**Hand-over note: "connected and closed" auxiliary contact**

I visited a switchboard builder who uses our low-voltage drawout breakers. A lamp, interlock or controller must know one thing: that the breaker is both racked in and closed. They need one changeover contact, as a terminal block for the fixed chassis with a three-pole disconnect connector on leads. It may change only in that state; otherwise it stays at rest, as long as the breaker's blades are mated.

**Volume and cost:** 20,000 kits a year, at a factory cost of 6 euros or less.

**Electrical:** 6 A continuous, AC-12 up to 690 V, 6 kV impulse. It must also pass 100 mA at 24 V. Each closed path: 50 milliohms at most.

**Wiring:** three terminals, each for two copper wires of 0.5 to 2.5 mm², to IEC 60999-1. Never retightened. Fitters carry a 0.4 x 2.5 mm screwdriver.

**Surroundings:** 55 °C inside the board, V-0 plastics, IP20, 500 rackings. A thumb may press anything that sticks out with 50 N.

**Room:** block 55 mm high and 58 deep over everything; both halves at most 11 thick. Kit under 30 g. At least 65 mm of free lead.

**Fixed by our breaker and chassis**
- Block seat: a rear wall with bearing places 18 mm apart and a slot between them, an edge 2 mm thick near the top, and a foot pocket 10 mm long.
- Connector carrier: window 25.8 x 9.5 mm in a 2.5 mm plate.
- The breaker's own on/off changeover arrives on three blades, 2.4 x 0.8 mm at 5.8 pitch.
- The breaker is cranked in slowly. Its striker stops 0 to 1.5 mm from the block's rear wall. The contact must have changed by then, and must be back before the striker is 4 mm away. Push: 5 N at most.

Each half goes in by hand with 40 N or less.

**Making:** our works has moulding, presses, multi-slides, turning, milling, die casting and an assembly hall. Outside firms supply plating, springs, cable, rubber, circuit boards and contact parts.

The designer's answer:

**Two conditions, one changeover**

The breaker already reports "open" or "closed" on its three blades. I only have to add "racked in". The common terminal goes out by lead 1 to the breaker's own switch. "Open" returns by lead 2 to the NC terminal. "Closed" returns by lead 3 to a position switch in the block, which passes it to NO when the breaker is in and to NC when it is not. Two separate contacts, joined by the panel builder, would need more terminals and invite wiring mistakes.

The loads are 6 A without end, a 50 N pull on a 2.5 mm² wire under IEC 60999-1 (20 N at 0.5 mm²), and a 50 N thumb on anything that sticks out. I take 5.5 mm as the clearance for 6 kV.

**Six wires in 11 mm**

Screws can work loose, so the clamps are springs. Each is a loop of strip 4 mm wide. Two side by side, with three gaps of 0.1 and two side walls of 0.7, make 9.7 mm. Three abreast would take 13.8 mm, over the limit. Six rows of one wire, at the 13 mm a clamp needs, would stand 78 mm high against 55. So there are three tiers of two, each set back 2.2 mm from the one below, for common, NO and NC from the bottom up.

The position switch is 26 mm high from lever hub to blade end. Under 39 mm of tiers it would bring the block to 65 mm. It stands behind them instead, in a body 43 mm deep.

**Steel presses, brass carries**

A one-piece clamp and conductor would need a costly copper spring alloy. Steel alone has about ten times the resistivity of brass. I split the jobs. A spring of stainless 301, 0.6 mm thick, hangs by a window on a finger of a brass C260 bar, 0.8 mm thick. A screwdriver wedges the loop toward the bar, and the window rises 2.5 mm above it for the wire. On release, the window's sharp edge presses the wire into a coined nick in the finger. The same spring serves six times, which helps the cost. A post and rib inside the loop stop it from being overbent.

A pull on the bar ends at a moulded sill, which the bar's notch straddles. They overlap by 1.85 mm, so 50 N gives 50 / (0.8 x 1.85) = 34 MPa on the sill. The NO bar has only 0.95 mm of brass behind its notch. That bends at 50 x 1.08 / (0.8 x 0.95² / 6) = 450 MPa, all that hard brass bears, so the plate must reach further back before its hold is tested.

**A switch that cannot hover**

The breaker is cranked in slowly, so a sliding contact could rest half made and burn. A bought subminiature snap switch would fit, but that class is rated for 250 V. I build a snap switch at full size.

A silvered brass blade, 0.5 mm thick, rocks in the V of a silvered cradle. A tension spring runs from the blade to the crank of a moulded lever. When the lever carries the spring past the blade's feet, the blade jumps through 31 degrees, and 7.2 mm stays open between the tips.

- **Timing:** the nose stands 4.2 mm out of the rear wall. The blade snaps over after 2.1 mm and back at 0.9 mm.
- **Push:** at the snap the spring pulls 6.6 N at 6.9 mm from the pivot, and the striker acts at 12.5 mm: 6.6 x 6.9 / 12.5 = 3.6 N.
- **Tip force at rest:** 3.8 N x 1.12 mm / 14.2 mm = 0.3 N. This is small, so the tips are silver-nickel and the blade is silvered for the 24 V signal.

Two ribs, 1.5 mm high, bear on the chassis wall. The striker may come right up to the block's own wall. A housing rib stops the lever 0.6 mm beyond that, so a thumb lands mostly on the wall. The lever's heel pushes the blade over if it sticks on NC. Its rounded end is centred 14.7 mm above the pivot, where it meets the blade after 2.4 mm, just behind the snap. Centred at the nose's 13.2 mm, and still clear of a blade on NO, it would meet it only after 2.9 mm: too late for a striker that stops 1.5 mm from the wall and presses only 2.7 mm.

**Keeping 690 V apart**

The walls between tiers are only 0.9 mm thick. A snap-on cover would leave a crack over their edges far short of 5.5 mm. The cover is therefore welded ultrasonically to the rim, to six pins, and by tongues along the tier walls. Housing and cover are both PA6 V0, so that they weld. The grade must be CTI 600, as creepage is about 8 mm at the least.

**Holding on without screws**

At 30 g, even a shock of ten times gravity pulls with only 3 N, so clips can carry the kit. The block has a lug, a foot clip and a hook that drops over the chassis edge. The hook's tooth is undercut, so that a pull on a wire draws it home; whether it holds 50 N is to be tested. The connector has two latches with barbs 0.5 mm beyond the window's ends. Squeezing their tails frees it.

In the connector, each phosphor bronze contact grips its blade between two leaves. Funnels lead the blades into slits 1.4 mm wide that cover the leaf tips.

**Moulds and dies**

At 20,000 a year, moulds and progressive dies pay for themselves.

- **Housing:** the core forms the open side, and one slide forms all the front openings, which is why every field wire and tool enters from the front. Draft is 0.5 degree.
- **Cover and lever:** straight-pull moulds. The lever is PBT-GF30 V0, which takes up little water, so its pivot play lasts.
- **Connector:** PA6-GF30 V0, with slides from both ends for the cells.
- **Bars, cradle, blade and connector contacts:** progressive dies. Bars are tinned; the rest are silvered.
- **Clamp springs:** pierced flat and formed on a multi-slide. They are not tumbled, which would blunt the window's edge.

The four contact buttons, 3 x 1 mm, are bought. They put silver alloy only where the arc is. The leads are 0.75 mm² with PTFE insulation, 1.6 mm across.

**Everything through one open side**

1. Crimp a contact on each lead. Weld the buttons to the blade and to the NO and NC bars, then plate, with the buttons masked against the tin.
2. Hang two springs on each bar. Solder the leads to the common bar, NC bar and cradle.
3. Lay the common, NC and NO bars in the housing, then the cradle. Press the leads into their seats, which are 1.4 mm wide and pinch them.
4. Drop the lever on its pin, turned forward, and swing it back. Stand the blade in the V and hook in its spring.
5. Weld the cover on.
6. Push the contacts into the connector, tug each lead, and test all states and the insulation.

**Check against the brief**

- **Function:** met by the circuit except for one miss: NC opens for an instant while the breaker's own changeover is in flight, even when the breaker isn't racked in. The position switch needs a second pole before release, to join common to NC until the breaker is in, unless the buyer confirms that his controls can ride through the gap. A twin of the first would double the push to 7.2 N, so it must be a lighter contact, with push and room still to be checked. Once the blades part, both outputs are open.
- **Thickness, 11 mm:** met; block 9.7, connector 10.0.
- **Height 55 and depth 58:** met; 48.8 and 51.2 mm over the clips.
- **Mass, 30 g:** met, about 21 g.
- **Free lead, 65 mm:** met, about 73 mm on the shortest.
- **Changed at 1.5 mm, back by 4 mm:** met; it changes with the striker 2.1 mm from the wall and returns at 3.3 mm.
- **Push, 5 N:** not shown yet; 3.6 N leaves 1.4 N for friction and the spring's tolerance, and must be measured. Tips stuck on NC raise it to about 12 N, which is a miss.
- **Seat, carrier and blades:** met by size; ribs 18 mm apart, a hook gap of 2.3 mm for the 2 mm edge, a foot 9.4 mm long, latches for the 25.8 mm window, a plug 9.2 mm thick for its 9.5, and slits of 3 x 1.4 mm at 5.8 pitch.
- **Wire range and screwdriver:** met by size; the window opens 2.5 mm and the tool opening is 3.2 x 3.6 mm. Pull-out is to be tested once the NO bar's plate reaches further back: I estimate 29 N at 0.5 mm² and 52 N at 2.5 mm², but only with the edge's bite. Friction alone falls short.
- **No retightening:** met; the springs follow the wire.
- **50 milliohms:** to be tested. An estimated 1.3 W at 6 A means 1.3 / 36 = 36 milliohms.
- **6 A at 690 V, 6 kV, 100 mA at 24 V, heating at 55 °C, 500 rackings, 50 N thumb:** to be tested, but the hook already fails the thumb by the sum below.
- **IP20 and V-0:** met; every opening is narrower than a 12 mm test finger, and all mouldings are V-0 grades.
- **Hand force, 40 N:** to be tested; I estimate 19 N for the connector.
- **Cost, 6 euros:** not costed; parts, assembly and a share of the moulds and dies must be added up before release. The shared clamp spring, brass conductors, bought buttons and screwless assembly serve it.

Two more weak spots stay open. The hook's arm, 14 mm long and 2.2 thick, lifts 1.4 mm over the edge: 3 x 2.2 x 1.4 / (2 x 14²) = 2.4% strain. That is high for a clip, though it is worked only when the block is fitted or removed. Nothing stops the arm from going further: a thumb's 50 N under its tip gives 50 x 14 / (6.5 x 2.2² / 6) = 134 MPa at the root, more than PA6 bears. The housing needs a stop above it, and the grade must allow the 2.4%. And the heel frees only tips that stick lightly. A striker that stops 1.5 mm from the wall drives them 0.9 mm apart, unless the prong that the heel presses, 1.3 x 0.5 mm, bends first. At 450 MPa for hard brass it bears 450 x 1.3 x 0.5² / 6 = 24 N·mm, and the tips are 8.5 mm further up, so they are pulled with 24 / 8.5 = 2.8 N at most. For that the heel must press with 2.8 x 14.2 / 5.7 = 7 N, which takes 7 x 13.6 / 12.6 = 7.6 N from the striker, on top of 4 N for the spring. The 5 N allowed leaves 1 N for the heel, and that pulls the tips with only 0.4 N. A harder weld holds, and an interlock could then take a live breaker for a dead one. Nor can the heel pull a stuck blade back off NO. Before release a test must show that the tips don't weld behind the 6 A fuse that must guard the circuit, and that the heel never touches the blade before the snap, which comes only 0.3 mm earlier. If the tips do weld, they must change to silver-tin oxide. The model's position switch still lacks the second pole.

design.py (build123d, millimetres) builds the pieces and their assembly, and ends with product, the parts list, where each made piece names the folder of its shop programs. Its other words: bodies: what moves as one, the first standing still; joins: how the copies of a body hold; joints: a tree, each at 0 in the pose drawn; flexible: thin and springy; stops: copies that meet at the end of a range; followers: pushed along until they touch; springs: their two ends; order: each copy with the way it comes from, and how far; show: about six seconds of the product at work; stands: false if it is held, hung or bolted down; mounted: what a wall, door or bench holds; set: formed after fitting; flexes: a piece that bends as the hinge; edge: stands at a table's edge; part_of: the larger machine; limbs: a latch, tab or flap that bends as part of its piece; yearly: how many are made in a year; spec: the ratings, loads, sizes and flows of such a product; turn: leaves its place by turning; tools: tool points with their payload; harnesses: wires and cables with their ends, holds and runs, cut to length.

FILE: design.py
"""Combined connected/closed auxiliary contact (EF) for a drawout circuit breaker."""
from math import cos, radians, sin, tan

from build123d import *


DRAFT = 0.5
PLAY = 0.1

# Terminal block: x from the front, y from the closed side, z from the underside. Hook, lug, ribs and shoe fit the maker's own chassis.
THICK, DEPTH, HEIGHT = 9.7, 43, 40.2
WALL, SIDE, RIM, FRONT_RIM, EDGE_R = 1.2, 0.7, 0.7, 2, 0.3
SHEAR, SHEAR_H = 0.2, 0.5  # the cover's beads, which melt into rim, pins and partitions as it is welded
COVER_Y = THICK - SIDE
TIER_STEP, TIER_PITCH = 2.2, 13
TIERS = [(i * TIER_STEP, i * TIER_PITCH) for i in range(3)]  # common, NO, NC
LANE_PITCH = 4.1
LANES = [(THICK - LANE_PITCH) / 2, (THICK + LANE_PITCH) / 2]  # two wires a tier
STAIRS = [p for x, z in TIERS[:0:-1] for p in ((x, z + 12.5), (x, z))]
BODY = [(1.8, 0), (DEPTH, 0), (DEPTH, 27), (30.8, 35.4), (30.8, 39.8), (29.6, HEIGHT), (12, HEIGHT), (10.8, 39.1), *STAIRS, (0, 12.5), (0, 9.7)]
CLIP_W, GRIP_POST_W = 6.5, 2.8
HOOK = [(30, 37.6), (40.3, 34.8), (40.5, 29.9), (41.7, 29.9), (41.8, 32.7), (44.3, 32.7), (43.9, 31.3), (46.3, 31.3), (45.9, 36.5),
        (44.9, 41), (43.7, 42.7), (39.9, 42.7), (39.9, 37.6), (39, 37), (30, 39.9)]  # its tooth is undercut, so that a pull draws it home
HOOK_LIFT = 8  # degrees; a finger lifts it over the chassis edge, on and off
GRIP_NOTCH = [(38, 37.4), (47, 34.5), (47, 41), (38, 41)]
LUG = [(42.5, 9.9), (51.2, 9.9), (51.2, 10.9), (47.9, 13.5), (45.9, 13.5), (45.9, 11.9), (42.5, 11.9)]
RIB_ZS, RIB_OUT, RIB_H = (5.2, 23.2), 1.5, 2
SHOE = [(9.2, -5.2), (9.7, -6.1), (18.6, -6.1), (18.6, -3.2), (12.3, -3.2)]
SHOE_SLOT = [(11, -5.1), (17.6, -5.1), (17.6, -4.1), (12.6, -4.1)]
KEEL = [(6, 0.5), (8.5, -2.3), (17.4, -2.3), (17.4, -3.7), (18.4, -3.7), (18.4, 0.5)]
KEEL_WEB = [(12.5, -1.8), (12.5, -3.7), (18, -3.7), (18, -1.8)]  # carries the shoe
KEELS = [(KEEL, 3), (KEEL_WEB, 1.8)]  # each with its width
WHEEL_AT, WHEEL_D, WHEEL_HUB_D, WHEEL_DEEP = (24.5, 27), 6.8, 3.2, 0.15  # date wheel
WHEEL_POINTER, WHEEL_TICK, MONTHS = (2.2, 0.6), (0.9, 0.5), 12

# One tier, from its own front and foot
FRONT_WALL = 4.6
MOUTH_Z, MOUTH_W, MOUTH_H, MOUTH_DEEP = 9.4, 8.3, 4.2, 1.2  # IEC 60999-1, 0.5 to 2.5 mm2
ENTRY_D, ENTRY_DEEP, GAUGE_D = 3.5, 3.5, 2.6  # room for the insulation, then a funnel to the clamp's window
TOOL_FLOOR, TOOL_W, TOOL_H = 0.9, 3.2, 3.6  # ISO 2380 blade 0.4 x 2.5
TOOL_DEEP, ARCH_W = 2, 2.7  # the roof falls to an arch, which passes the shank and leads the flat tip under the spring
BAR_T, BAR_TOP, BAR_R, BAR_W = 0.8, 8.3, 0.8, 8
BAR_MID, BAR_EDGE = BAR_TOP - BAR_T / 2, (THICK - BAR_W) / 2
FLOOR_Z, ROOF_Z, POCKET_END, END_WALL, CORNER = 0.8, 12.9, 20.4, 1, 2.2
BACKING = [(7.4, ROOF_Z), (5.5, 10.6), (5.3, 8.45)]  # backs the spring's leg when the wire is pulled
POCKET = [(FRONT_WALL, FLOOR_Z), (POCKET_END - CORNER, FLOOR_Z), (POCKET_END, FLOOR_Z + CORNER), (POCKET_END, ROOF_Z), *BACKING,
          (4, 8.45), (2.3, 6.8), (2.3, 5.9), (FRONT_WALL, 5.9)]
TONGUE_T, TONGUE_H, GROOVE_W = 0.6, 0.7, 0.8  # the cover's tongues, welded along the partitions between the poles
FINGER_W, FINGER_ROOT, KNEE_X, TOE_L, TOE_ANGLE = 2.3, 7, 4.9, 1.6, 45
NICK_X, NICK, NICK_DEEP = 6.6, (1, 1.1), 0.2  # coined in each finger; the window's edge presses the wire into it
LEDGE_X, LEDGE = 13, (8, 0.6)  # on housing and cover: they hold the bar down against the screwdriver
SILL_H, WAIST_X, PLATE_END = 2, 19, 22.5  # the bar's notch straddles a sill in the pocket's end wall

# Loop clamp spring: foot, loop, back, belly, ramp for the screwdriver, knee and leg
SPRING_T, SPRING_W, LOOP_R, LOOP_X, FOOT_L = 0.6, 4, 2.4, 17.1, 10.4
LOOP_Z = BAR_TOP - BAR_T - SPRING_T - LOOP_R
SPRING = [FOOT_L, (-176, LOOP_R), 7.5, (-39, LOOP_R), 1.8, (-62, LOOP_R), 5]
WINDOW_W, WINDOW_L, WINDOW_END, TIP_CHAMFER = 2.5, 3.7, 1.9, 0.8  # shut, the leg's end bars the wire entry
SPRING_START = (LOOP_X - FOOT_L, BAR_TOP - BAR_T - SPRING_T / 2)
OPENING, PRELOAD = 13.3, 5.5  # degrees; the window opens 2.5, and its sharp edge bites into a wire with 13 to 24 N
POST_AT, POST_D, STOP_RIB_AT, STOP_RIB_W = (LOOP_X - 0.5, 5.75), 2, (10.2, 3.85), 1.2

# Position switch: a snap-action changeover with a contact gap of 7.2 and clearances over 6 for 690 V
SWITCH_Y, SWITCH_W, FORK_W, TAIL_BAR_W = 5.85, 6, 3.4, 4
FULCRUM, LEAN, THROW = (33.8, 12), 7, 31  # at rest the blade leans to the rear, on the NC bar
BLADE_T, BLADE_L, FORK_L, BLADE_EYE, TIP_AT, HOOK_EYE_D = 0.5, 15.8, 10.4, 11.8, 14.2, 1.1
TIP_D, TIP_H, TIP_DOME = 3, 1, 6
CRADLE = [5.6, (-35, BAR_R), 0.8, (90, BAR_R), 0.9]  # the blade's rounded feet rock in its V
CRADLE_FORK_X, CRADLE_EYE, SADDLE_T = 29.3, (27.7, 4.5), 0.8
NO_TAIL = [(90 + THROW - LEAN, BAR_R), 3.2]
NC_TAIL = [(-35, BAR_R), 9.5, (-55 - LEAN, BAR_R), 3]
HOOD_X, HOOD_Z, HOOD_FOOT, HOOD_T = 24.9, 10, 5, 0.8  # a wall round the common bar's eye, which also holds the cradle's end
COIL_WIRE, COIL_D, COILS, COIL_FREE = 0.5, 3, 13, 9.9  # pulls with 3.8 to 9 N

# Actuating lever
PIVOT, PIVOT_D, HUB_D = (39.7, 3.3), 2, 3.8
LEVER_Y, LEVER_W, NOSE_W, HEEL_W, CRANK_W, ARM_T = 0.85, 8, 2.3, 1.3, 1.4, 1.5
ANCHOR, ANCHOR_D = (34.9, 11.3), 2.9  # its crank carries the spring's end past the fulcrum
NOSE_AT, NOSE_H, NOSE_ANGLE, ARM_ANGLE = 13.2, 2.2, 29, 7  # the nose stands 4.2 out
HEEL_AT = (-1.02, 14.7)  # from the pivot; it meets a stuck blade after 2.4 mm at the nose, and one on NO only at the lever's own stop
STROKE = 22  # degrees; the blade snaps over after 2.1 mm at the nose, and a striker lands on the ribs at 2.7 or the rear wall at 4.2
LEVER_STOP, LEVER_STOP_W = (34.6, 15.6), 1.6
PIN_D = 1.6  # pins that weld the posts to the cover
POSTS = [PIVOT, (27.7, 37), (39.8, 21.5)]
PINS = [*[(x + POST_AT[0], z + POST_AT[1]) for x, z in TIERS], *POSTS]

# Leads
LEAD_Y, EYE_X, EYE_Y, EYE_D, EYE_LAND = 2.1, 23, 2.5, 1.5, 1.5  # solder eyes of the bars
EXIT_XS, EXIT_SLANT, SEAT_W, GATE_W = [24.2 + 2.75 * i for i in range(3)], 24, 1.4, 9.6
CLAMP_Y = LEAD_Y + SEAT_W / 2
INSIDE_LS, LOOP_LS = (6, 34, 11), (80, 79, 80.5)
INSIDE_WAYS = [[], [(27.4, 1.9, 26), (27.6, 1.9, 12.5), (26.7, 1.9, 5)], []]
LOOPS = [[(29, 0, -9), (37.5, -6, -17), (49, -17, -21), (57.5, -25, -16), (60, -27, -6)],
         [(32.5, 1, -9), (41, -4, -17), (53, -14, -22), (61, -22, -16.5), (63.5, -26.5, -7)],
         [(36, 1.5, -9), (45, -2, -17), (57, -11, -22.5), (64, -20, -17), (67.5, -26, -7)]]

# Connector: origin at the middle of its underside
POLE_PITCH = 5.8
POLES = [-POLE_PITCH, 0, POLE_PITCH]
PLUG_W, PLUG_T, PLUG_H, APRON_W, APRON_H, KEY_W, KEY_H = 18.4, 9.2, 31, 12.8, 2.4, 2.4, 3
CELL_W, NECK_T, FUNNEL_H, LAND = 4.45, 6.6, 2, 0.5
CELL_T, THROAT_W, SHOULDER_Z = 4.8, 3.5, 17
GUIDE_Z, GUIDE_W, GUIDE_T = 25.3, 3, 1.4  # covers the leaves' tips and leads the blade in between them
SLOT_W, SLOT_DEEP, SLOT_TOP, SLOT_FEET = 2.1, 1.4, 15.7, (10, 1.7, 10)
LOCK_X, LOCK_Y, LOCK_Z, LOCK_W, LOCK_RAKE = 0.4, 2.45, 6.7, 1.7, 15  # closed channels, on whose raked floors the lances lock
GATE_AT, GATE_PAD_D = (POLE_PITCH / 2, 5.2), 3.6  # on the back
GUARD_X, GUARD_T, GUARD_TOP, GUARD_H, GUARD_WALL = 14.6, 10, 7.2, 2, 0.9
RUN_OUT = [(3.5, 4), (7.5, GUARD_T / 2)]
LATCH = [(8.5, 19), (9.2, 19), (9.2, 20.6), (11, 20.6), (11, 10), (12.8, 10), (12.8, 13), (13.4, 13), (13.25, 15.5), (12.8, 18.6),
         (11.9, 21.3), (11, 22), (9.2, 22), (9.2, 23), (8.5, 23)]  # for an insulating carrier 2.5 thick, with a window 25.8 long
LATCH_ROOT, LATCH_R = [LATCH[2], LATCH[3], LATCH[-3]], 0.7
LATCH_STOP = [(10.9, GUARD_TOP), (12.5, GUARD_TOP), (15.1, 9.6), (15.1, 10.2), (10.9, 10.2)]
LATCH_W, STOP_W, TAIL_X, TAIL_T, TAIL_W, TAIL_L = 6, 7.2, 11.8, 1.5, 6.4, 10.9
TAIL_STEP = (0.9, 1.4)

# Connector contact, whose leaves stand 0.1 apart for a blade 2.4 x 0.8
CONTACT_T, CONTACT_R, BOX_W, BOX_T = 0.3, 0.6, 3.8, 4.3
WEB_X, WEB_W = (CONTACT_T - BOX_W) / 2, BOX_T - 2 * (CONTACT_R + CONTACT_T)
CHEEK = [WEB_W / 2, (-90, CONTACT_R), BOX_W - CONTACT_R - CONTACT_T]
BOX_FOOT, BOX_TOP, WEB_FOOT, RELIEF = 14.4, SHOULDER_Z - PLAY, 10.2, 0.8
LEAF, LEAF_X, LEAF_W = [0.5, (19, CONTACT_R), 5.2, (-64, 1.2), 1.3], 0.2, 2.2
LANCE, LANCE_W = [0.5, (7, 4), 6.5], 1.3
BARRELS = [(4.8, 6.4), (7.2, 9.6)]  # the crimps on the insulation and on the strands
SPINE_W, JACKET_X = 1.4, WEB_X + 0.9
CRIMPED = [[(-82, 0.1), 0.5, (-95, 0.85)], [(-86, 0.1), 0.15, (-184, 0.25)]]  # a B-crimp that closes 0.75 mm2 to 0.61

BLOCK = Location((0, 0, -min(z for _, z in SHOE)))
PLUG = BLOCK * Location((64.5, -28, 2.8), (4, 1, -19))


def across(y):
    return Plane.XZ.offset(-y)


def outline(points, radius=EDGE_R):
    with BuildSketch() as sketch:
        with BuildLine():
            Polyline(points, close=True)
        make_face()
        if radius:
            fillet(sketch.vertices(), radius)
    return sketch.sketch


def drafted(sketch, y_wide, y_narrow):
    """A side profile drawn out across the piece, narrowing by the draft."""
    with BuildPart() as prism:
        with BuildSketch(across(y_wide)):
            add(sketch)
        extrude(amount=y_wide - y_narrow)
        walls = [f for f in prism.faces() if abs(f.normal_at().Y) < 0.5]
        draft(walls, Plane((0, y_wide, 0), z_dir=(0, y_narrow - y_wide, 0)), DRAFT)
    return prism.part


def middle_line(start, heading, thickness, steps):
    """The run of a bent strip: each step is a straight length, or a bend (angle, inside radius)."""
    end, way = Vector(start), Vector(1, 0).rotate(Axis.Z, heading)
    with BuildLine() as line:
        for step in steps:
            edge = JernArc(end, way, step[1] + thickness / 2, step[0]) if isinstance(step, tuple) else Line(end, end + way * step)
            end, way = edge @ 1, edge % 1
    return line.line, end, way


def strip(start, heading, thickness, steps):
    with BuildSketch() as section:
        trace(middle_line(start, heading, thickness, steps)[0], thickness)
    return section.sketch


def discs(places, d):
    with BuildSketch() as sketch:
        with Locations(*places):
            Circle(d / 2)
    return sketch.sketch


def link(a, b, width):
    with BuildSketch() as sketch:
        SlotCenterPoint((Vector(a) + Vector(b)) / 2, b, width)
    return sketch.sketch


def inner_outline(wall, front):
    """The block's outline, set in by wall, and by front behind the tiers."""
    steps = [p for (x0, _), (x1, z) in zip(TIERS, TIERS[1:]) for p in ((x0 + front, z - wall), (x1 + front, z - wall))]
    with BuildSketch() as sketch:
        add(outline(BODY, 0))
        offset(amount=-wall, kind=Kind.INTERSECTION)
        add(outline([(DEPTH, 0), (front, 0), *steps, (TIERS[2][0] + front, HEIGHT), (DEPTH, HEIGHT)], 0), mode=Mode.INTERSECT)
    return sketch.sketch


def block_outside():
    with BuildPart() as block:
        for clip in (HOOK, LUG):
            add(drafted(outline(clip), THICK, 0))
        split(bisect_by=across(CLIP_W))
        add(drafted(outline(GRIP_NOTCH), CLIP_W, GRIP_POST_W), mode=Mode.SUBTRACT)
        with BuildSketch(mode=Mode.PRIVATE) as body:
            add(outline(BODY))
            with Locations(*[(DEPTH, z) for z in RIB_ZS]):
                RectangleRounded(2 * RIB_OUT, RIB_H, 0.7)
        add(drafted(body.sketch, THICK, 0))
        add(drafted(outline(SHOE) - outline(SHOE_SLOT), THICK, 0))
        for keel, width in KEELS:
            with BuildSketch(across(THICK / 2)):
                add(outline(keel))
            extrude(amount=width / 2, both=True)
        with BuildSketch(across(0)):  # date wheel
            with Locations(WHEEL_AT):
                Circle(WHEEL_D / 2)
                Circle(WHEEL_HUB_D / 2, mode=Mode.SUBTRACT)
                SlotOverall(*WHEEL_POINTER, rotation=60)
                with PolarLocations((WHEEL_D + WHEEL_HUB_D) / 4, MONTHS):
                    Rectangle(*WHEEL_TICK, mode=Mode.SUBTRACT)
        extrude(amount=-WHEEL_DEEP, mode=Mode.SUBTRACT)
    return block.part


def front_openings():
    gauge_z, arch_z = BAR_TOP + WINDOW_W / 2, TOOL_FLOOR + ARCH_W / 2
    with BuildPart() as lane:
        for x, z, d in ((MOUTH_DEEP, MOUTH_Z, ENTRY_D + PLAY), (ENTRY_DEEP, MOUTH_Z, ENTRY_D),
                        (KNEE_X, gauge_z, GAUGE_D + PLAY), (NICK_X, gauge_z, GAUGE_D)):
            with BuildSketch(Plane.YZ.offset(x)):
                add(discs([(0, z)], d))
        loft(ruled=True)
        for x, height in ((0, TOOL_H), (TOOL_DEEP, TOOL_H), (KNEE_X, ARCH_W / 2)):
            with BuildSketch(Plane.YZ.offset(x)):
                with Locations((0, TOOL_FLOOR + height / 2)):
                    Rectangle(TOOL_W - x / 50, height - x / 50)
        loft(ruled=True)
        with BuildSketch(Plane.YZ):
            add(discs([(0, arch_z + PLAY / 2)], ARCH_W))
        extrude(amount=KNEE_X, taper=DRAFT)
    with BuildPart() as openings:
        for x, z in TIERS:
            with BuildSketch(Plane.YZ.offset(x)):
                with Locations((THICK / 2, z + MOUTH_Z)):
                    SlotOverall(MOUTH_W, MOUTH_H)
            extrude(amount=MOUTH_DEEP, taper=10)
            with Locations(*[(x, y, z) for y in LANES]):
                add(lane.part)
    return openings.part


def partition(x, z, out=0, top=TIER_PITCH):
    """The outer face of the floor and end wall of the tier at x, z, set out by so much."""
    under, end = z + ROOF_Z - TIER_PITCH - out, x + POCKET_END + END_WALL + out
    bevel = CORNER + (FLOOR_Z + END_WALL) / 3 + out * (1 - tan(radians(22.5)))
    return [(x + FRONT_RIM + PLAY, under), (end - bevel, under), (end, under + bevel), (end, z + top)]


def seams(inner, outer):
    """A band along each of the two partitions, from the front rim to the bar."""
    return [outline(partition(x, z, outer, LOOP_Z + LOOP_R) + partition(x, z, inner, LOOP_Z + LOOP_R)[::-1], 0) for x, z in TIERS[1:]]


def hood(inner, outer):
    """A band from the lowest partition round the common bar's eye."""
    inside, outside = ([(POCKET_END + d, ROOF_Z), (POCKET_END + d, HOOD_Z + d), (HOOD_X + d, HOOD_Z + d), (HOOD_X + d, HOOD_FOOT)] for d in (inner, outer))
    return outline(inside + outside[::-1], 0)


def ledges(y_wall, y_free):
    with BuildSketch() as ledge:
        with Locations((LEDGE_X, BAR_TOP + PLAY)):
            Rectangle(*LEDGE, align=(Align.CENTER, Align.MIN))
    return [Pos(x, 0, z) * drafted(ledge.sketch, y_wall, y_free) for x, z in TIERS]


def saddle():
    """The seat under one of the cradle's prongs."""
    with BuildSketch() as seat:
        with BuildLine():
            CenterArc(V_CENTRE, BAR_R + BAR_T + (SADDLE_T + PLAY / 2) / 2, 235, 100)
        trace(line_width=SADDLE_T)
    return seat.sketch


def lead_gate(play=0):
    with BuildSketch() as gate:
        with Locations((EXIT_XS[1], 0)):
            Rectangle(GATE_W - 2 * play, WALL + 0.2, align=(Align.CENTER, Align.MIN))
    return gate.sketch


def make_block_housing():
    with BuildPart() as housing:
        add(block_outside())
        add(drafted(inner_outline(RIM, FRONT_RIM), THICK, COVER_Y), mode=Mode.SUBTRACT)  # the cover's rebate
        with BuildSketch(mode=Mode.PRIVATE) as room:  # for the switch
            add(inner_outline(WALL, POCKET_END + END_WALL - 2 * TIER_STEP))
            Rectangle(POCKET_END + END_WALL, HEIGHT, align=Align.MIN, mode=Mode.SUBTRACT)
            for x, z in TIERS[1:]:
                add(outline([*partition(x, z, top=HEIGHT), (0, HEIGHT)], 0), mode=Mode.SUBTRACT)
            add(hood(0, HOOD_T), mode=Mode.SUBTRACT)
            with Locations((HOOD_X, CRADLE_START.Y)):  # jaws for the cradle's end
                Rectangle(2 * HOOD_T + PLAY, 4 * HOOD_T, align=(Align.MIN, Align.CENTER), mode=Mode.SUBTRACT)
            with Locations(CRADLE_START - (PLAY, 0)):
                Rectangle(HOOD_T, BAR_T + 2 * PLAY, align=(Align.MIN, Align.CENTER))
        add(drafted(room.sketch, THICK, SIDE), mode=Mode.SUBTRACT)
        with BuildSketch(mode=Mode.PRIVATE) as bar_slot:
            with Locations((POCKET_END + END_WALL / 2, BAR_MID)):
                Rectangle(END_WALL + 0.6, BAR_T + 0.3)
        with Locations(*[(x, 0, z) for x, z in TIERS]):
            add(drafted(outline(POCKET), THICK, SIDE), mode=Mode.SUBTRACT)
            add(drafted(bar_slot.sketch, THICK, SIDE + SILL_H), mode=Mode.SUBTRACT)
            # A post locates the loops, and its rib stops their opening
            add(drafted(discs([POST_AT], POST_D) + link(POST_AT, STOP_RIB_AT, STOP_RIB_W), SIDE, COVER_Y))
        add(front_openings(), mode=Mode.SUBTRACT)
        add([drafted(groove, THICK, COVER_Y - TONGUE_H - SHEAR) for groove in (*seams(0, GROOVE_W), hood(-GROOVE_W, 0))], mode=Mode.SUBTRACT)
        add(ledges(SIDE, 2 * SIDE))
        # The cradle's saddle, the rib that guides the blade and stops the lever, the lever's pivot and the cover's pins
        add(drafted(saddle(), SIDE, SWITCH_Y - FORK_W / 2))
        add(drafted(link(Vector(FULCRUM) - (0, BAR_T), LEVER_STOP, LEVER_STOP_W), SIDE, SWITCH_Y - SWITCH_W / 2 - PLAY))
        add([drafted(discs([place], PIVOT_D), SIDE, COVER_Y) for place in POSTS])
        with BuildSketch(across(THICK)):
            add(discs(PINS, PIN_D))
        extrude(amount=SIDE)
        with BuildSketch(mode=Mode.PRIVATE) as window:  # for the lever's nose
            with Locations((DEPTH - WALL / 2, PIVOT[1] + NOSE_AT - 0.3)):
                Rectangle(WALL + 0.6, NOSE_H + 0.9)
        add(drafted(window.sketch, THICK, LEVER_Y + LEVER_W - NOSE_W - 3 * PLAY), mode=Mode.SUBTRACT)
        with Locations((0, 0, -PLAY / 2)):
            add(drafted(lead_gate(), THICK, CLAMP_Y), mode=Mode.SUBTRACT)
        for x in EXIT_XS:  # seats that pinch the leads
            with BuildSketch(Plane(Location((x, CLAMP_Y, WALL / 2), (0, -EXIT_SLANT, 0)))):
                SlotOverall(2 * SEAT_W, SEAT_W, rotation=90)
            extrude(amount=WALL, both=True, mode=Mode.SUBTRACT)
    return housing.part


def make_cover():
    with BuildPart() as cover:
        for inset, depth in ((PLAY, SIDE), (-SHEAR, SHEAR_H)):  # lead-in and weld bead
            with BuildSketch(across(THICK)):
                add(inner_outline(RIM + inset, FRONT_RIM + inset))
                add(discs(PINS, PIN_D + 2 * inset), mode=Mode.SUBTRACT)
            extrude(amount=depth)
        with BuildSketch(across(COVER_Y)):  # tongues that seal pole from pole
            add([*seams(-SHEAR, TONGUE_T - SHEAR), hood(SHEAR - TONGUE_T, SHEAR)])
        extrude(amount=TONGUE_H)
        add(ledges(COVER_Y, COVER_Y - SIDE))
        add(drafted(saddle(), COVER_Y, SWITCH_Y + FORK_W / 2))
        add(drafted(lead_gate(PLAY), THICK, CLAMP_Y))  # clamps the leads
    return cover.part


def lever_head(start, end):
    """Part of the arc about the pivot that forms the nose, between two angles from upright."""
    with BuildSketch() as head:
        with BuildLine(mode=Mode.PRIVATE):
            arc = CenterArc((0, 0), NOSE_AT, 90 - end, end - start)
        SlotArc(arc, NOSE_H)
    return head.sketch


def lever_heel():
    """It follows the blade, and forces it over if its tip sticks."""
    return link(HEEL_AT, Vector(0, NOSE_AT).rotate(Axis.Z, -ARM_ANGLE), NOSE_H)


def make_lever():
    parting, back, anchor = LEVER_W - NOSE_W, DEPTH - WALL - PIVOT[0], Vector(ANCHOR) - Vector(PIVOT)
    with BuildSketch() as arm:
        Circle(HUB_D / 2)
        add(outline([(-ARM_T / 2, 0), (HUB_D / 2 - PLAY, 0), (back, NOSE_AT), (back - ARM_T, NOSE_AT)], 0))
    with BuildSketch() as crank:
        add(link((0, 0), anchor, ANCHOR_D))
        add(discs([anchor], HOOK_EYE_D), mode=Mode.SUBTRACT)
    with BuildPart() as lever:
        add([drafted(arm.sketch, parting, y) for y in (0, LEVER_W)])
        add(drafted(crank.sketch, parting, parting - CRANK_W))
        add(drafted(lever_head(ARM_ANGLE + 1, NOSE_ANGLE), parting, LEVER_W))
        add(drafted(lever_heel(), LEVER_W - HEEL_W, LEVER_W))
        with BuildSketch(across(LEVER_W)):
            Circle(PIVOT_D / 2 + PLAY)
        extrude(amount=LEVER_W, mode=Mode.SUBTRACT)
    return lever.part


def bar_plan(end, tail_end=None, eye=False):
    left = (Align.MIN, Align.CENTER)
    with BuildSketch() as plan:
        with Locations(*[(KNEE_X, y) for y in LANES]):
            Rectangle(FINGER_ROOT - KNEE_X, FINGER_W, align=left)
        with Locations((FINGER_ROOT, BAR_EDGE)):
            Rectangle(WAIST_X - FINGER_ROOT, BAR_W, align=Align.MIN)
            Rectangle(end - FINGER_ROOT, SWITCH_Y + TAIL_BAR_W / 2 - BAR_EDGE, align=Align.MIN)
        if tail_end:
            with Locations((end, SWITCH_Y)):
                Rectangle(tail_end - end, TAIL_BAR_W, align=left)
        with Locations((POCKET_END + END_WALL / 2, BAR_EDGE)):
            Rectangle(END_WALL + 3 * PLAY, 2 * SILL_H, mode=Mode.SUBTRACT)
        fillet([v for v in plan.vertices() if KNEE_X + PLAY < v.X < end + PLAY], 0.25)
        if eye:
            add(discs([(EYE_X, EYE_Y)], EYE_D), mode=Mode.SUBTRACT)
    return plan.sketch


def bar(end, tail_x=None, tail=(), eye=False):
    """A current bar: two nicked fingers with turned-down toes, a notched plate to x = end, and a tail that is bent from tail_x on."""
    with BuildPart() as part:
        with BuildSketch(Plane.XY.offset(BAR_TOP)):
            add(bar_plan(end, tail_x, eye))
        extrude(amount=-BAR_T)
        for y in LANES:
            with BuildSketch(across(y)):
                add(strip((KNEE_X, BAR_MID), 180, BAR_T, [(TOE_ANGLE, BAR_R), TOE_L]))
            extrude(amount=FINGER_W / 2, both=True)
            with Locations((NICK_X, y, BAR_TOP)):
                Box(*NICK, 2 * NICK_DEEP, mode=Mode.SUBTRACT)
        if tail:
            with BuildSketch(across(SWITCH_Y)):
                add(strip((tail_x, BAR_MID), 0, BAR_T, tail))
            extrude(amount=TAIL_BAR_W / 2, both=True)
    return part.part


def make_common_bar():
    return bar(EYE_X + EYE_LAND, eye=True)


def make_no_bar():
    return bar(PLATE_END, NO_TAIL_X, NO_TAIL)


def make_nc_bar():
    return bar(EYE_X + EYE_LAND, NC_TAIL_X, NC_TAIL, eye=True)


def make_clamp_spring():
    _, tip, way = middle_line(SPRING_START, 0, SPRING_T, SPRING)
    with BuildPart() as spring:
        with BuildSketch(Plane.XZ):
            add(strip(SPRING_START, 0, SPRING_T, SPRING))
        extrude(amount=SPRING_W / 2, both=True)
        chamfer(spring.faces().sort_by(Axis.Z)[-1].edges().sort_by(SortBy.LENGTH)[:2], TIP_CHAMFER)
        with BuildSketch(Plane.XZ):  # window for the bar's finger and the wire
            with BuildLine():
                Line(tip - way * WINDOW_END, tip - way * (WINDOW_END + WINDOW_L))
            trace(line_width=2 * SPRING_T)
        extrude(amount=WINDOW_W / 2, both=True, mode=Mode.SUBTRACT)
    return spring.part


def cradle_openings():
    """The solder eye, and the fork that passes the spring."""
    with BuildSketch() as openings:
        add(discs([CRADLE_EYE], EYE_D))
        with Locations((CRADLE_FORK_X, SWITCH_Y)):
            RectangleRounded(DEPTH, FORK_W, BAR_T / 2, align=(Align.MIN, Align.CENTER))
    return openings.sketch


def make_switch_cradle():
    with BuildPart() as cradle:
        with BuildSketch(across(SWITCH_Y)):
            add(strip(CRADLE_START, 0, BAR_T, CRADLE))
        extrude(amount=SWITCH_W / 2, both=True)
        with BuildSketch():
            add(cradle_openings())
        extrude(amount=HEIGHT, mode=Mode.SUBTRACT)
    return cradle.part


def blade_plan():
    foot = (Align.CENTER, Align.MIN)
    with BuildSketch() as plan:
        with Locations((0, -BLADE_T / 2)):
            Rectangle(SWITCH_W, BLADE_EYE, align=foot)
            Rectangle(TAIL_BAR_W, BLADE_L + BLADE_T / 2, align=foot)
            Rectangle(FORK_W, FORK_L, align=foot, mode=Mode.SUBTRACT)
        fillet([v for v in plan.vertices() if v.Y > 0], 0.4)
        add(discs([(0, BLADE_EYE)], HOOK_EYE_D), mode=Mode.SUBTRACT)
    return plan.sketch


def make_switch_blade():
    with BuildPart() as blade:
        with BuildSketch(Plane.YZ):
            add(blade_plan())
        extrude(amount=BLADE_T / 2, both=True)
        fillet(blade.edges().filter_by(Axis.Y).group_by(Axis.Z)[0], 0.2)
    return blade.part


def make_contact_tip():
    with BuildPart() as tip:
        Cylinder(TIP_D / 2, TIP_H, align=(Align.CENTER, Align.CENTER, Align.MIN))
        with Locations(Location((0, 0, TIP_H - TIP_DOME), (90, 0, 0))):
            Sphere(TIP_DOME, mode=Mode.INTERSECT)
    return tip.part


def make_switch_spring():
    with BuildPart() as spring:
        with BuildSketch():
            Circle(COIL_D / 2)
            Circle(COIL_D / 2 - COIL_WIRE, mode=Mode.SUBTRACT)
        extrude(amount=COIL_FITTED)
    return spring.part


def blade_cells():
    """The three funnels for the breaker's blades."""
    neck = PLUG_H - FUNNEL_H
    with BuildPart() as cells:
        for x in POLES:
            for z, w, t in ((GUIDE_Z, GUIDE_W, GUIDE_T), (GUIDE_Z + LAND, GUIDE_W + PLAY, GUIDE_T + PLAY), (neck, CELL_W, NECK_T),
                            (PLUG_H, POLE_PITCH - LAND, PLUG_T - 2 * LAND)):
                with BuildSketch(Plane((x, 0, z))):
                    Rectangle(w, t)
            loft(ruled=True)
        with BuildSketch(Plane.YZ.offset(POLES[0])):  # the first lead-in runs out through the end wall
            Polygon((-NECK_T / 2, neck), (NECK_T / 2, neck), (PLUG_T / 2 - LAND, PLUG_H), (LAND - PLUG_T / 2, PLUG_H), align=None)
        extrude(amount=-CELL_W)
    return cells.part


def contact_cells():
    with BuildPart() as cells:
        for width, top in ((CELL_W, SHOULDER_Z), (THROAT_W, GUIDE_Z)):
            with BuildSketch():
                with GridLocations(POLE_PITCH, 0, len(POLES), 1):
                    Rectangle(width, CELL_T)
            extrude(amount=top, taper=DRAFT)
    return cells.part


def lance_channels():
    with BuildPart() as channels:
        with BuildSketch(Plane((LOCK_X, LOCK_Y, LOCK_Z - 1))):
            with GridLocations(POLE_PITCH, 0, len(POLES), 1):
                Rectangle(LOCK_W, LOCK_W)
        extrude(amount=PLUG_H - LOCK_Z, taper=-DRAFT)
        split(bisect_by=Plane(Location((0, LOCK_Y, LOCK_Z), (-LOCK_RAKE, 0, 0))))
    return channels.part


def guard_opening():
    with BuildSketch() as opening:
        RectangleRounded(2 * (GUARD_X - WALL), GUARD_T - 2 * GUARD_WALL, 0.8)
    return opening.sketch


def make_connector_housing():
    half, apron = PLUG_W / 2, APRON_W / 2
    flank = [(apron, 0), (apron, APRON_H), (half - 2 * PLAY, APRON_H), (half, GUARD_TOP)]
    crown = [(half, PLUG_H - KEY_H), (half - KEY_W, PLUG_H - KEY_H), (half - KEY_W, PLUG_H), (-half, PLUG_H)]
    with BuildSketch() as latch:
        add(outline(LATCH, 0))
        fillet([latch.vertices().sort_by_distance(corner)[0] for corner in LATCH_ROOT], LATCH_R)
    with BuildPart() as housing:
        add(drafted(latch.sketch, 0, LATCH_W / 2))
        add(drafted(outline(LATCH_STOP, 0), 0, STOP_W / 2))
        mirror(about=Plane.YZ)
        add(drafted(outline([*flank, *crown, *[(-x, z) for x, z in flank[::-1]]], 0), 0, PLUG_T / 2))
        mirror(about=Plane.XZ)
        with BuildSketch(Plane.XY.offset(GUARD_TOP + PLAY)):  # the latches' tails
            with GridLocations(2 * TAIL_X, 0, 2, 1):
                Rectangle(TAIL_T, TAIL_W)
        extrude(amount=-TAIL_L, taper=1)
        fillet(housing.edges().group_by(Axis.Z)[0].filter_by(lambda e: e.length > TAIL_T), 0.5)
        with Locations((0, TAIL_W / 2, GUARD_TOP - TAIL_L)):  # step in their back corners
            Box(2 * GUARD_X, 2 * TAIL_STEP[0], 2 * TAIL_STEP[1], mode=Mode.SUBTRACT)
        with BuildSketch(Plane.XY.offset(GUARD_TOP)) as ledges:
            Rectangle(2 * GUARD_X, GUARD_T)
            chamfer(ledges.vertices(), 1)
            add(guard_opening(), mode=Mode.SUBTRACT)
            with Locations(Rot(), Rot(Z=180)):  # they run out into the broad faces
                Polygon(*RUN_OUT, *[(-x, y) for x, y in RUN_OUT[::-1]], align=None, mode=Mode.SUBTRACT)
        extrude(amount=-GUARD_H)
        add(blade_cells(), mode=Mode.SUBTRACT)
        add(contact_cells(), mode=Mode.SUBTRACT)
        add(lance_channels(), mode=Mode.SUBTRACT)
        with BuildSketch(across(-PLUG_T / 2)):  # blind, so that no live metal shows
            for x, foot in zip(POLES, SLOT_FEET):
                with Locations((x, (SLOT_TOP + foot) / 2)):
                    Rectangle(SLOT_W, SLOT_TOP - foot)
        extrude(amount=-SLOT_DEEP, mode=Mode.SUBTRACT)
        add(drafted(discs([GATE_AT], GATE_PAD_D), PLUG_T / 2, GUARD_T / 2))
    return housing.part


def make_contact(wings=CRIMPED):
    cheek_y = (BOX_T - CONTACT_T) / 2
    sections = [(BARRELS[0][0], WEB_FOOT, [SPINE_W / 2]), (WEB_FOOT, BOX_FOOT, [WEB_W / 2]), (WEB_FOOT, BOX_FOOT - RELIEF, [BOX_T / 2]),
                (BOX_FOOT, BOX_TOP, CHEEK), *[(*span, [SPINE_W / 2, *wing]) for span, wing in zip(BARRELS, wings)]]
    with BuildPart() as contact:
        for z0, z1, steps in sections:  # spine, web, guide edges, cheeks and crimp wings
            with BuildSketch(Plane.XY.offset(z0)):
                add(strip((WEB_X, 0), 90, CONTACT_T, steps))
            extrude(amount=z1 - z0)
        with BuildSketch(Plane.YZ.offset(LEAF_X)):  # the two leaves grip the breaker's blade
            add(strip((cheek_y, BOX_TOP), 90, CONTACT_T, LEAF))
        extrude(amount=LEAF_W / 2, both=True)
        mirror(about=Plane.XZ)
        with BuildSketch(Plane.YZ.offset(LOCK_X)):  # the lance locks in its channel
            add(strip((cheek_y, BOX_FOOT), -90, CONTACT_T, LANCE))
        extrude(amount=LANCE_W / 2, both=True)
    return contact.part


def at(place, *point):
    return list((place * Location(point)).position)


def along(place, *way):
    return list(Vector(at(place, *way)) - place.position)


def tip_place(turn, out, facing):
    """A contact tip, so far out from the blade's middle plane with the blade turned so far, which faces to the rear (1) or the front (-1)."""
    return BLADE * Rot(Y=-turn) * Location((out, 0, TIP_AT), (0, 90 * facing, 0))


def tail_start(tier, tail, tip):
    """Where a bar's tail begins to bend, so that its end carries that tip."""
    _, end, way = middle_line((tier[0], tier[1] + BAR_MID), 0, BAR_T, tail)
    x, _, z = at(BLOCK.inverse() * tip, 0, 0, -BAR_T / 2)
    return x - end.X - (z - end.Y) * way.X / way.Y


V_CENTRE = Vector(FULCRUM) + (0, BAR_R - BLADE_T / 2)
CRADLE_START = V_CENTRE - middle_line((0, 0), 0, BAR_T, CRADLE)[0].edges().filter_by(GeomType.CIRCLE).sort_by(Axis.X)[-1].arc_center
BLADE = BLOCK * Location((FULCRUM[0], SWITCH_Y, FULCRUM[1]), (0, LEAN, 0))
FIXED_OUT = BLADE_T / 2 + 2 * TIP_H
TIP_PLACES = [tip_place(0, BLADE_T / 2, 1), tip_place(0, -BLADE_T / 2, -1), tip_place(THROW, -FIXED_OUT, 1), tip_place(0, FIXED_OUT, -1)]
NO_TAIL_X, NC_TAIL_X = tail_start(TIERS[1], NO_TAIL, TIP_PLACES[2]), tail_start(TIERS[2], NC_TAIL, TIP_PLACES[3])
COIL_EYES = Vector(at(BLOCK, ANCHOR[0], SWITCH_Y, ANCHOR[1])), Vector(at(BLADE, 0, 0, BLADE_EYE))
COIL_FITTED = (COIL_EYES[1] - COIL_EYES[0]).length - HOOK_EYE_D
COIL = Plane(COIL_EYES[0], x_dir=(0, 1, 0), z_dir=COIL_EYES[1] - COIL_EYES[0]).offset(HOOK_EYE_D / 2).location

if __name__ == "__main__":
    spring, contact, tip = make_clamp_spring(), make_contact(), make_contact_tip()
    tiers = [BLOCK * Location((x, 0, z)) for x, z in TIERS]
    assembly = Compound(children=[
        BLOCK * make_block_housing(),  # Block housing-1
        BLOCK * make_cover(),  # Cover-1
        BLOCK * Location((PIVOT[0], LEVER_Y, PIVOT[1])) * make_lever(),  # Lever-1
        tiers[0] * make_common_bar(),  # Common bar-1
        tiers[1] * make_no_bar(),  # NO bar-1
        tiers[2] * make_nc_bar(),  # NC bar-1
        *[tier * Location((0, y, 0)) * spring for tier in tiers for y in LANES],  # Clamp spring
        BLOCK * make_switch_cradle(),  # Switch cradle-1
        BLADE * make_switch_blade(),  # Switch blade-1
        COIL * make_switch_spring(),  # Switch spring-1
        *[place * tip for place in TIP_PLACES],  # Contact tip
        PLUG * make_connector_housing(),  # Connector housing-1
        *[PLUG * Location((x, 0, 0)) * contact for x in POLES],  # Contact
    ])


def lead(i, net, after, copy, start):
    """One lead: soldered into its eye before that goes into the block, pinched at its exit, and crimped in a contact."""
    slant = radians(EXIT_SLANT)
    return {"name": f"Lead {i + 1}", "after": after,
            "ends": {"block": {"on": copy, "by": "solder", "at": at(BLOCK, *start), "out": [0, 0, -1]},
                     "plug": {"on": "Connector housing-1", "drawn": CONTACTS[i], "by": "crimp", "out": along(PLUG, 0, 0, -1),
                              "at": at(PLUG, POLES[i] + JACKET_X, 0, BARRELS[0][0])}},
            "holds": {"seat": {"by": "Block housing-1", "after": "@cradle", "at": at(BLOCK, EXIT_XS[i], LEAD_Y, WALL / 2),
                               "along": [sin(slant), 0, -cos(slant)]}},
            "runs": [["block", INSIDE_LS[i], *[at(BLOCK, *p) for p in INSIDE_WAYS[i]],
                      "seat", LOOP_LS[i], *[at(BLOCK, *p) for p in LOOPS[i]], "plug"]],
            "wires": [[net, "block.1", "plug.1", "0.75 mm2 PTFE 600 V black", 6]]}  # 600 V to earth, 1000 V between cores


BARS = ["Common bar-1", "NO bar-1", "NC bar-1"]
SPRINGS = [[f"Clamp spring-{2 * i + k}" for k in (1, 2)] for i in range(3)]
CLAMPS = [(copy.replace("Clamp spring-", "clamp "), copy, at(BLOCK, x + LOOP_X, y, z + LOOP_Z))
          for (x, z), pair in zip(TIERS, SPRINGS) for y, copy in zip(LANES, pair)]
CONTACTS = [f"Contact-{i}" for i in (1, 2, 3)]
TIPS = [(f"Contact tip-{i + 1}", carrier, along(TIP_PLACES[i], 0, 0, 1)) for i, carrier in enumerate(["Switch blade-1"] * 2 + BARS[1:])]
TIPPED = {copy: [{"put": [copy]}, *[{"put": [tip], "from": way, "travel": 3} for tip, carrier, way in TIPS if carrier == copy]]
          for copy in (*BARS, "Switch blade-1")}
OPEN_SIDE = {"from": [0, 1, 0], "travel": 12}
LEVER_AXIS = {"at": at(BLOCK, PIVOT[0], SWITCH_Y, PIVOT[1]), "axis": [0, -1, 0]}
NOSE = at(BLOCK * Location((PIVOT[0], LEVER_Y + LEVER_W - NOSE_W / 2, PIVOT[1]), (0, NOSE_ANGLE, 0)), NOSE_H / 2, 0, NOSE_AT)
product = {
    "name": "EF auxiliary contact for a drawout breaker",
    "yearly": 20000,
    "pieces": {
        "Block housing": {"folder": "block_housing", "material": "PA6 V0", "finish": "#c3c4be plastic"},
        "Cover": {"folder": "cover", "material": "PA6 V0", "finish": "#c3c4be plastic"},
        "Lever": {"folder": "lever", "material": "PBT-GF30 V0", "finish": "white plastic"},
        "Common bar": {"folder": "common_bar", "material": "brass C260", "finish": "tin"},
        "NC bar": {"folder": "nc_bar", "material": "brass C260", "finish": "tin"},
        "NO bar": {"folder": "no_bar", "material": "brass C260", "finish": "tin"},
        # Strip EN 10151 1.4310 +C1900, stress relieved at 350 C after forming; 1270 MPa on the largest wire, 1500 at the stop
        "Clamp spring": {"folder": "clamp_spring", "material": "stainless spring steel 301", "finish": "stainless steel", "flexible": True},
        "Switch cradle": {"folder": "switch_cradle", "material": "brass C260", "finish": "silver"},
        "Switch blade": {"folder": "switch_blade", "material": "brass C260", "finish": "silver"},
        "Switch spring": {"folder": "switch_spring", "material": "stainless steel 304", "finish": "stainless steel"},
        "Contact tip": {"bought": "silver contact weld button 3 x 1, 6 A", "material": "silver contact AgNi", "finish": "silver", "grams": 0.07},
        "Connector housing": {"folder": "connector_housing", "material": "PA6-GF30 V0", "finish": "black plastic"},
        # A contact is crimped on its lead before it goes into the connector
        "Contact": {"folder": "contact", "material": "phosphor bronze", "finish": "silver", "flexible": True, "set": True},
    },
    "part_of": "drawout circuit breaker",
    "stands": False,
    "edge": [1, 0, 20],
    "mounted": ["Block housing-1", "Connector housing-1"],
    "bodies": {"chassis": ["Block housing-1", "Connector housing-1"], "lever": ["Lever-1"],
               "blade": ["Switch blade-1", "Contact tip-1", "Contact tip-2"], **{name: [copy] for name, copy, _ in CLAMPS}},
    "joins": [["Cover-1", "Block housing-1", "weld"],  # ultrasonic, at rim, pins and partitions; the beads are drawn before they melt
              *[[tip, carrier, "weld"] for tip, carrier, _ in TIPS],
              *[[contact, "Connector housing-1", "snap"] for contact in CONTACTS]],
    "joints": [
        {"name": "connected", "type": "hinge", "on": "chassis", "moves": "lever", **LEVER_AXIS, "range": [0, STROKE]},
        {"name": "changeover", "type": "hinge", "on": "chassis", "moves": "blade", "at": at(BLADE, 0, 0, 0), "axis": [0, -1, 0], "range": [0, THROW]},
        # A clamp has no hinge: its foot stays under the bar, and a screwdriver bends its loop and back
        *[{"name": name, "type": "hinge", "on": "chassis", "moves": name, "at": pivot, "axis": [0, 1, 0], "range": [0, OPENING], "flexes": copy}
          for name, copy, pivot in CLAMPS],
    ],
    "stops": [*[{"joint": "connected", "at": angle, "between": ["Lever-1", "Block housing-1"]} for angle in (0, STROKE)],
              {"joint": "changeover", "at": 0, "between": ["Contact tip-1", "Contact tip-4"]},
              {"joint": "changeover", "at": THROW, "between": ["Contact tip-2", "Contact tip-3"]}],
    "springs": [{"copy": "Switch spring-1", "from": ["lever", at(COIL, 0, 0, 0)], "to": ["blade", at(COIL, 0, 0, COIL_FITTED)]}],
    "followers": [{"joint": "changeover", "between": ["Switch blade-1", "Lever-1"], "toward": -1}],
    "limbs": [
        {"name": "hook", "of": "Block housing-1", "box": [[39, -1, 29.85], [47, 7, 43]], "at": at(BLOCK, 34, 3, 37.5), "axis": [0, -1, 0], "range": [0, HOOK_LIFT]},
    ],
    "order": [
        {"put": ["Block housing-1"]},
        *[{"group": f"tier {i + 1}", "steps": [*TIPPED[BARS[i]], *[{"put": [copy], "from": [-1, 0, 0], "travel": 20} for copy in SPRINGS[i]]]}
          for i in range(3)],
        {"group": "cradle", "steps": [{"put": ["Switch cradle-1"]}]},
        {"group": "blade", "steps": TIPPED["Switch blade-1"]},
        *[{"put": [name], **OPEN_SIDE} for name in ("@tier 1", "@tier 3", "@tier 2", "@cradle")],
        {"put": ["Lever-1"], **OPEN_SIDE, "turn": {**LEVER_AXIS, "angle": STROKE - 1}},  # its crank swings up between the cradle's prongs
        {"put": ["@blade"], "path": [along(BLADE, 0, 0, 1), [0, 12, 0]]},
        {"put": ["Switch spring-1"], "path": [[-3.5, 0, 2], [0, 12, 0]]},
        {"put": ["Cover-1"], **OPEN_SIDE},
        {"put": ["Connector housing-1"], "from": [1, 0, 0], "travel": 20},  # held by hand; only the leads tie it to the block
        {"put": CONTACTS, "from": along(PLUG, 0, 0, -1), "travel": 30},
    ],
    # Lead 1 takes common to the breaker's own switch, which returns it by lead 2 to NC (open) or by lead 3 to the blade (closed).
    # The blade passes it to NO once the breaker is connected, and to NC until then.
    "harnesses": [lead(0, "COMMON", SPRINGS[0][0], BARS[0], (EYE_X, EYE_Y, BAR_TOP - BAR_T)),
                  lead(1, "NC", SPRINGS[2][0], BARS[2], (TIERS[2][0] + EYE_X, EYE_Y, TIERS[2][1] + BAR_TOP - BAR_T)),
                  lead(2, "CLOSED", "Switch cradle-1", "Switch cradle-1", (*CRADLE_EYE, CRADLE_START.Y - BAR_T / 2))],
    "show": [*[{"move": {name: angle for name, _, _ in CLAMPS}, "seconds": 0.7} for angle in (OPENING, 0)],
             *[{"move": {"hook": angle}, "seconds": 0.8} for angle in (HOOK_LIFT, 0)],
             *[{"move": {"connected": angle}, "seconds": 1.5} for angle in (STROKE, 0)]],
    "spec": {"volts": 690, "amps": 6, "hz": 50, "watts_lost": 1.3, "ip": 20, "grams": 21,
             "ka": 1,  # not broken here, but by a 6 A fuse in the control circuit
             "loads": [{"on": "Lever-1", "newtons": 50, "way": [-1, 0, 0], "at": NOSE},
                       *[{"on": copy, "newtons": 50, "way": [-1, 0, 0], "at": at(BLOCK, x + FINGER_ROOT, LANES[1], z + BAR_TOP)}
                         for copy, (x, z) in zip(BARS, TIERS)]],  # a finger on the nose, and the pull of IEC 60999-1 on a wire
             "mates": [["Block housing-1", "chassis terminal seat"], ["Connector housing-1", "three-blade disconnect"]],
             # A screwdriver frees the wires, the block also tilts off its lug, and the connector comes out by its latches
             "swap": {"pull": [-1, 0, 0], "grip": "Block housing-1", "release": "hook", "live": False, "tools": True},
             # The breaker presses the lever as it is racked in, with no more than a finger's force
             "work": [{"drive": "connected", "by": "finger", "out": "changeover", "travel": THROW, "newtons": 30}]},
}
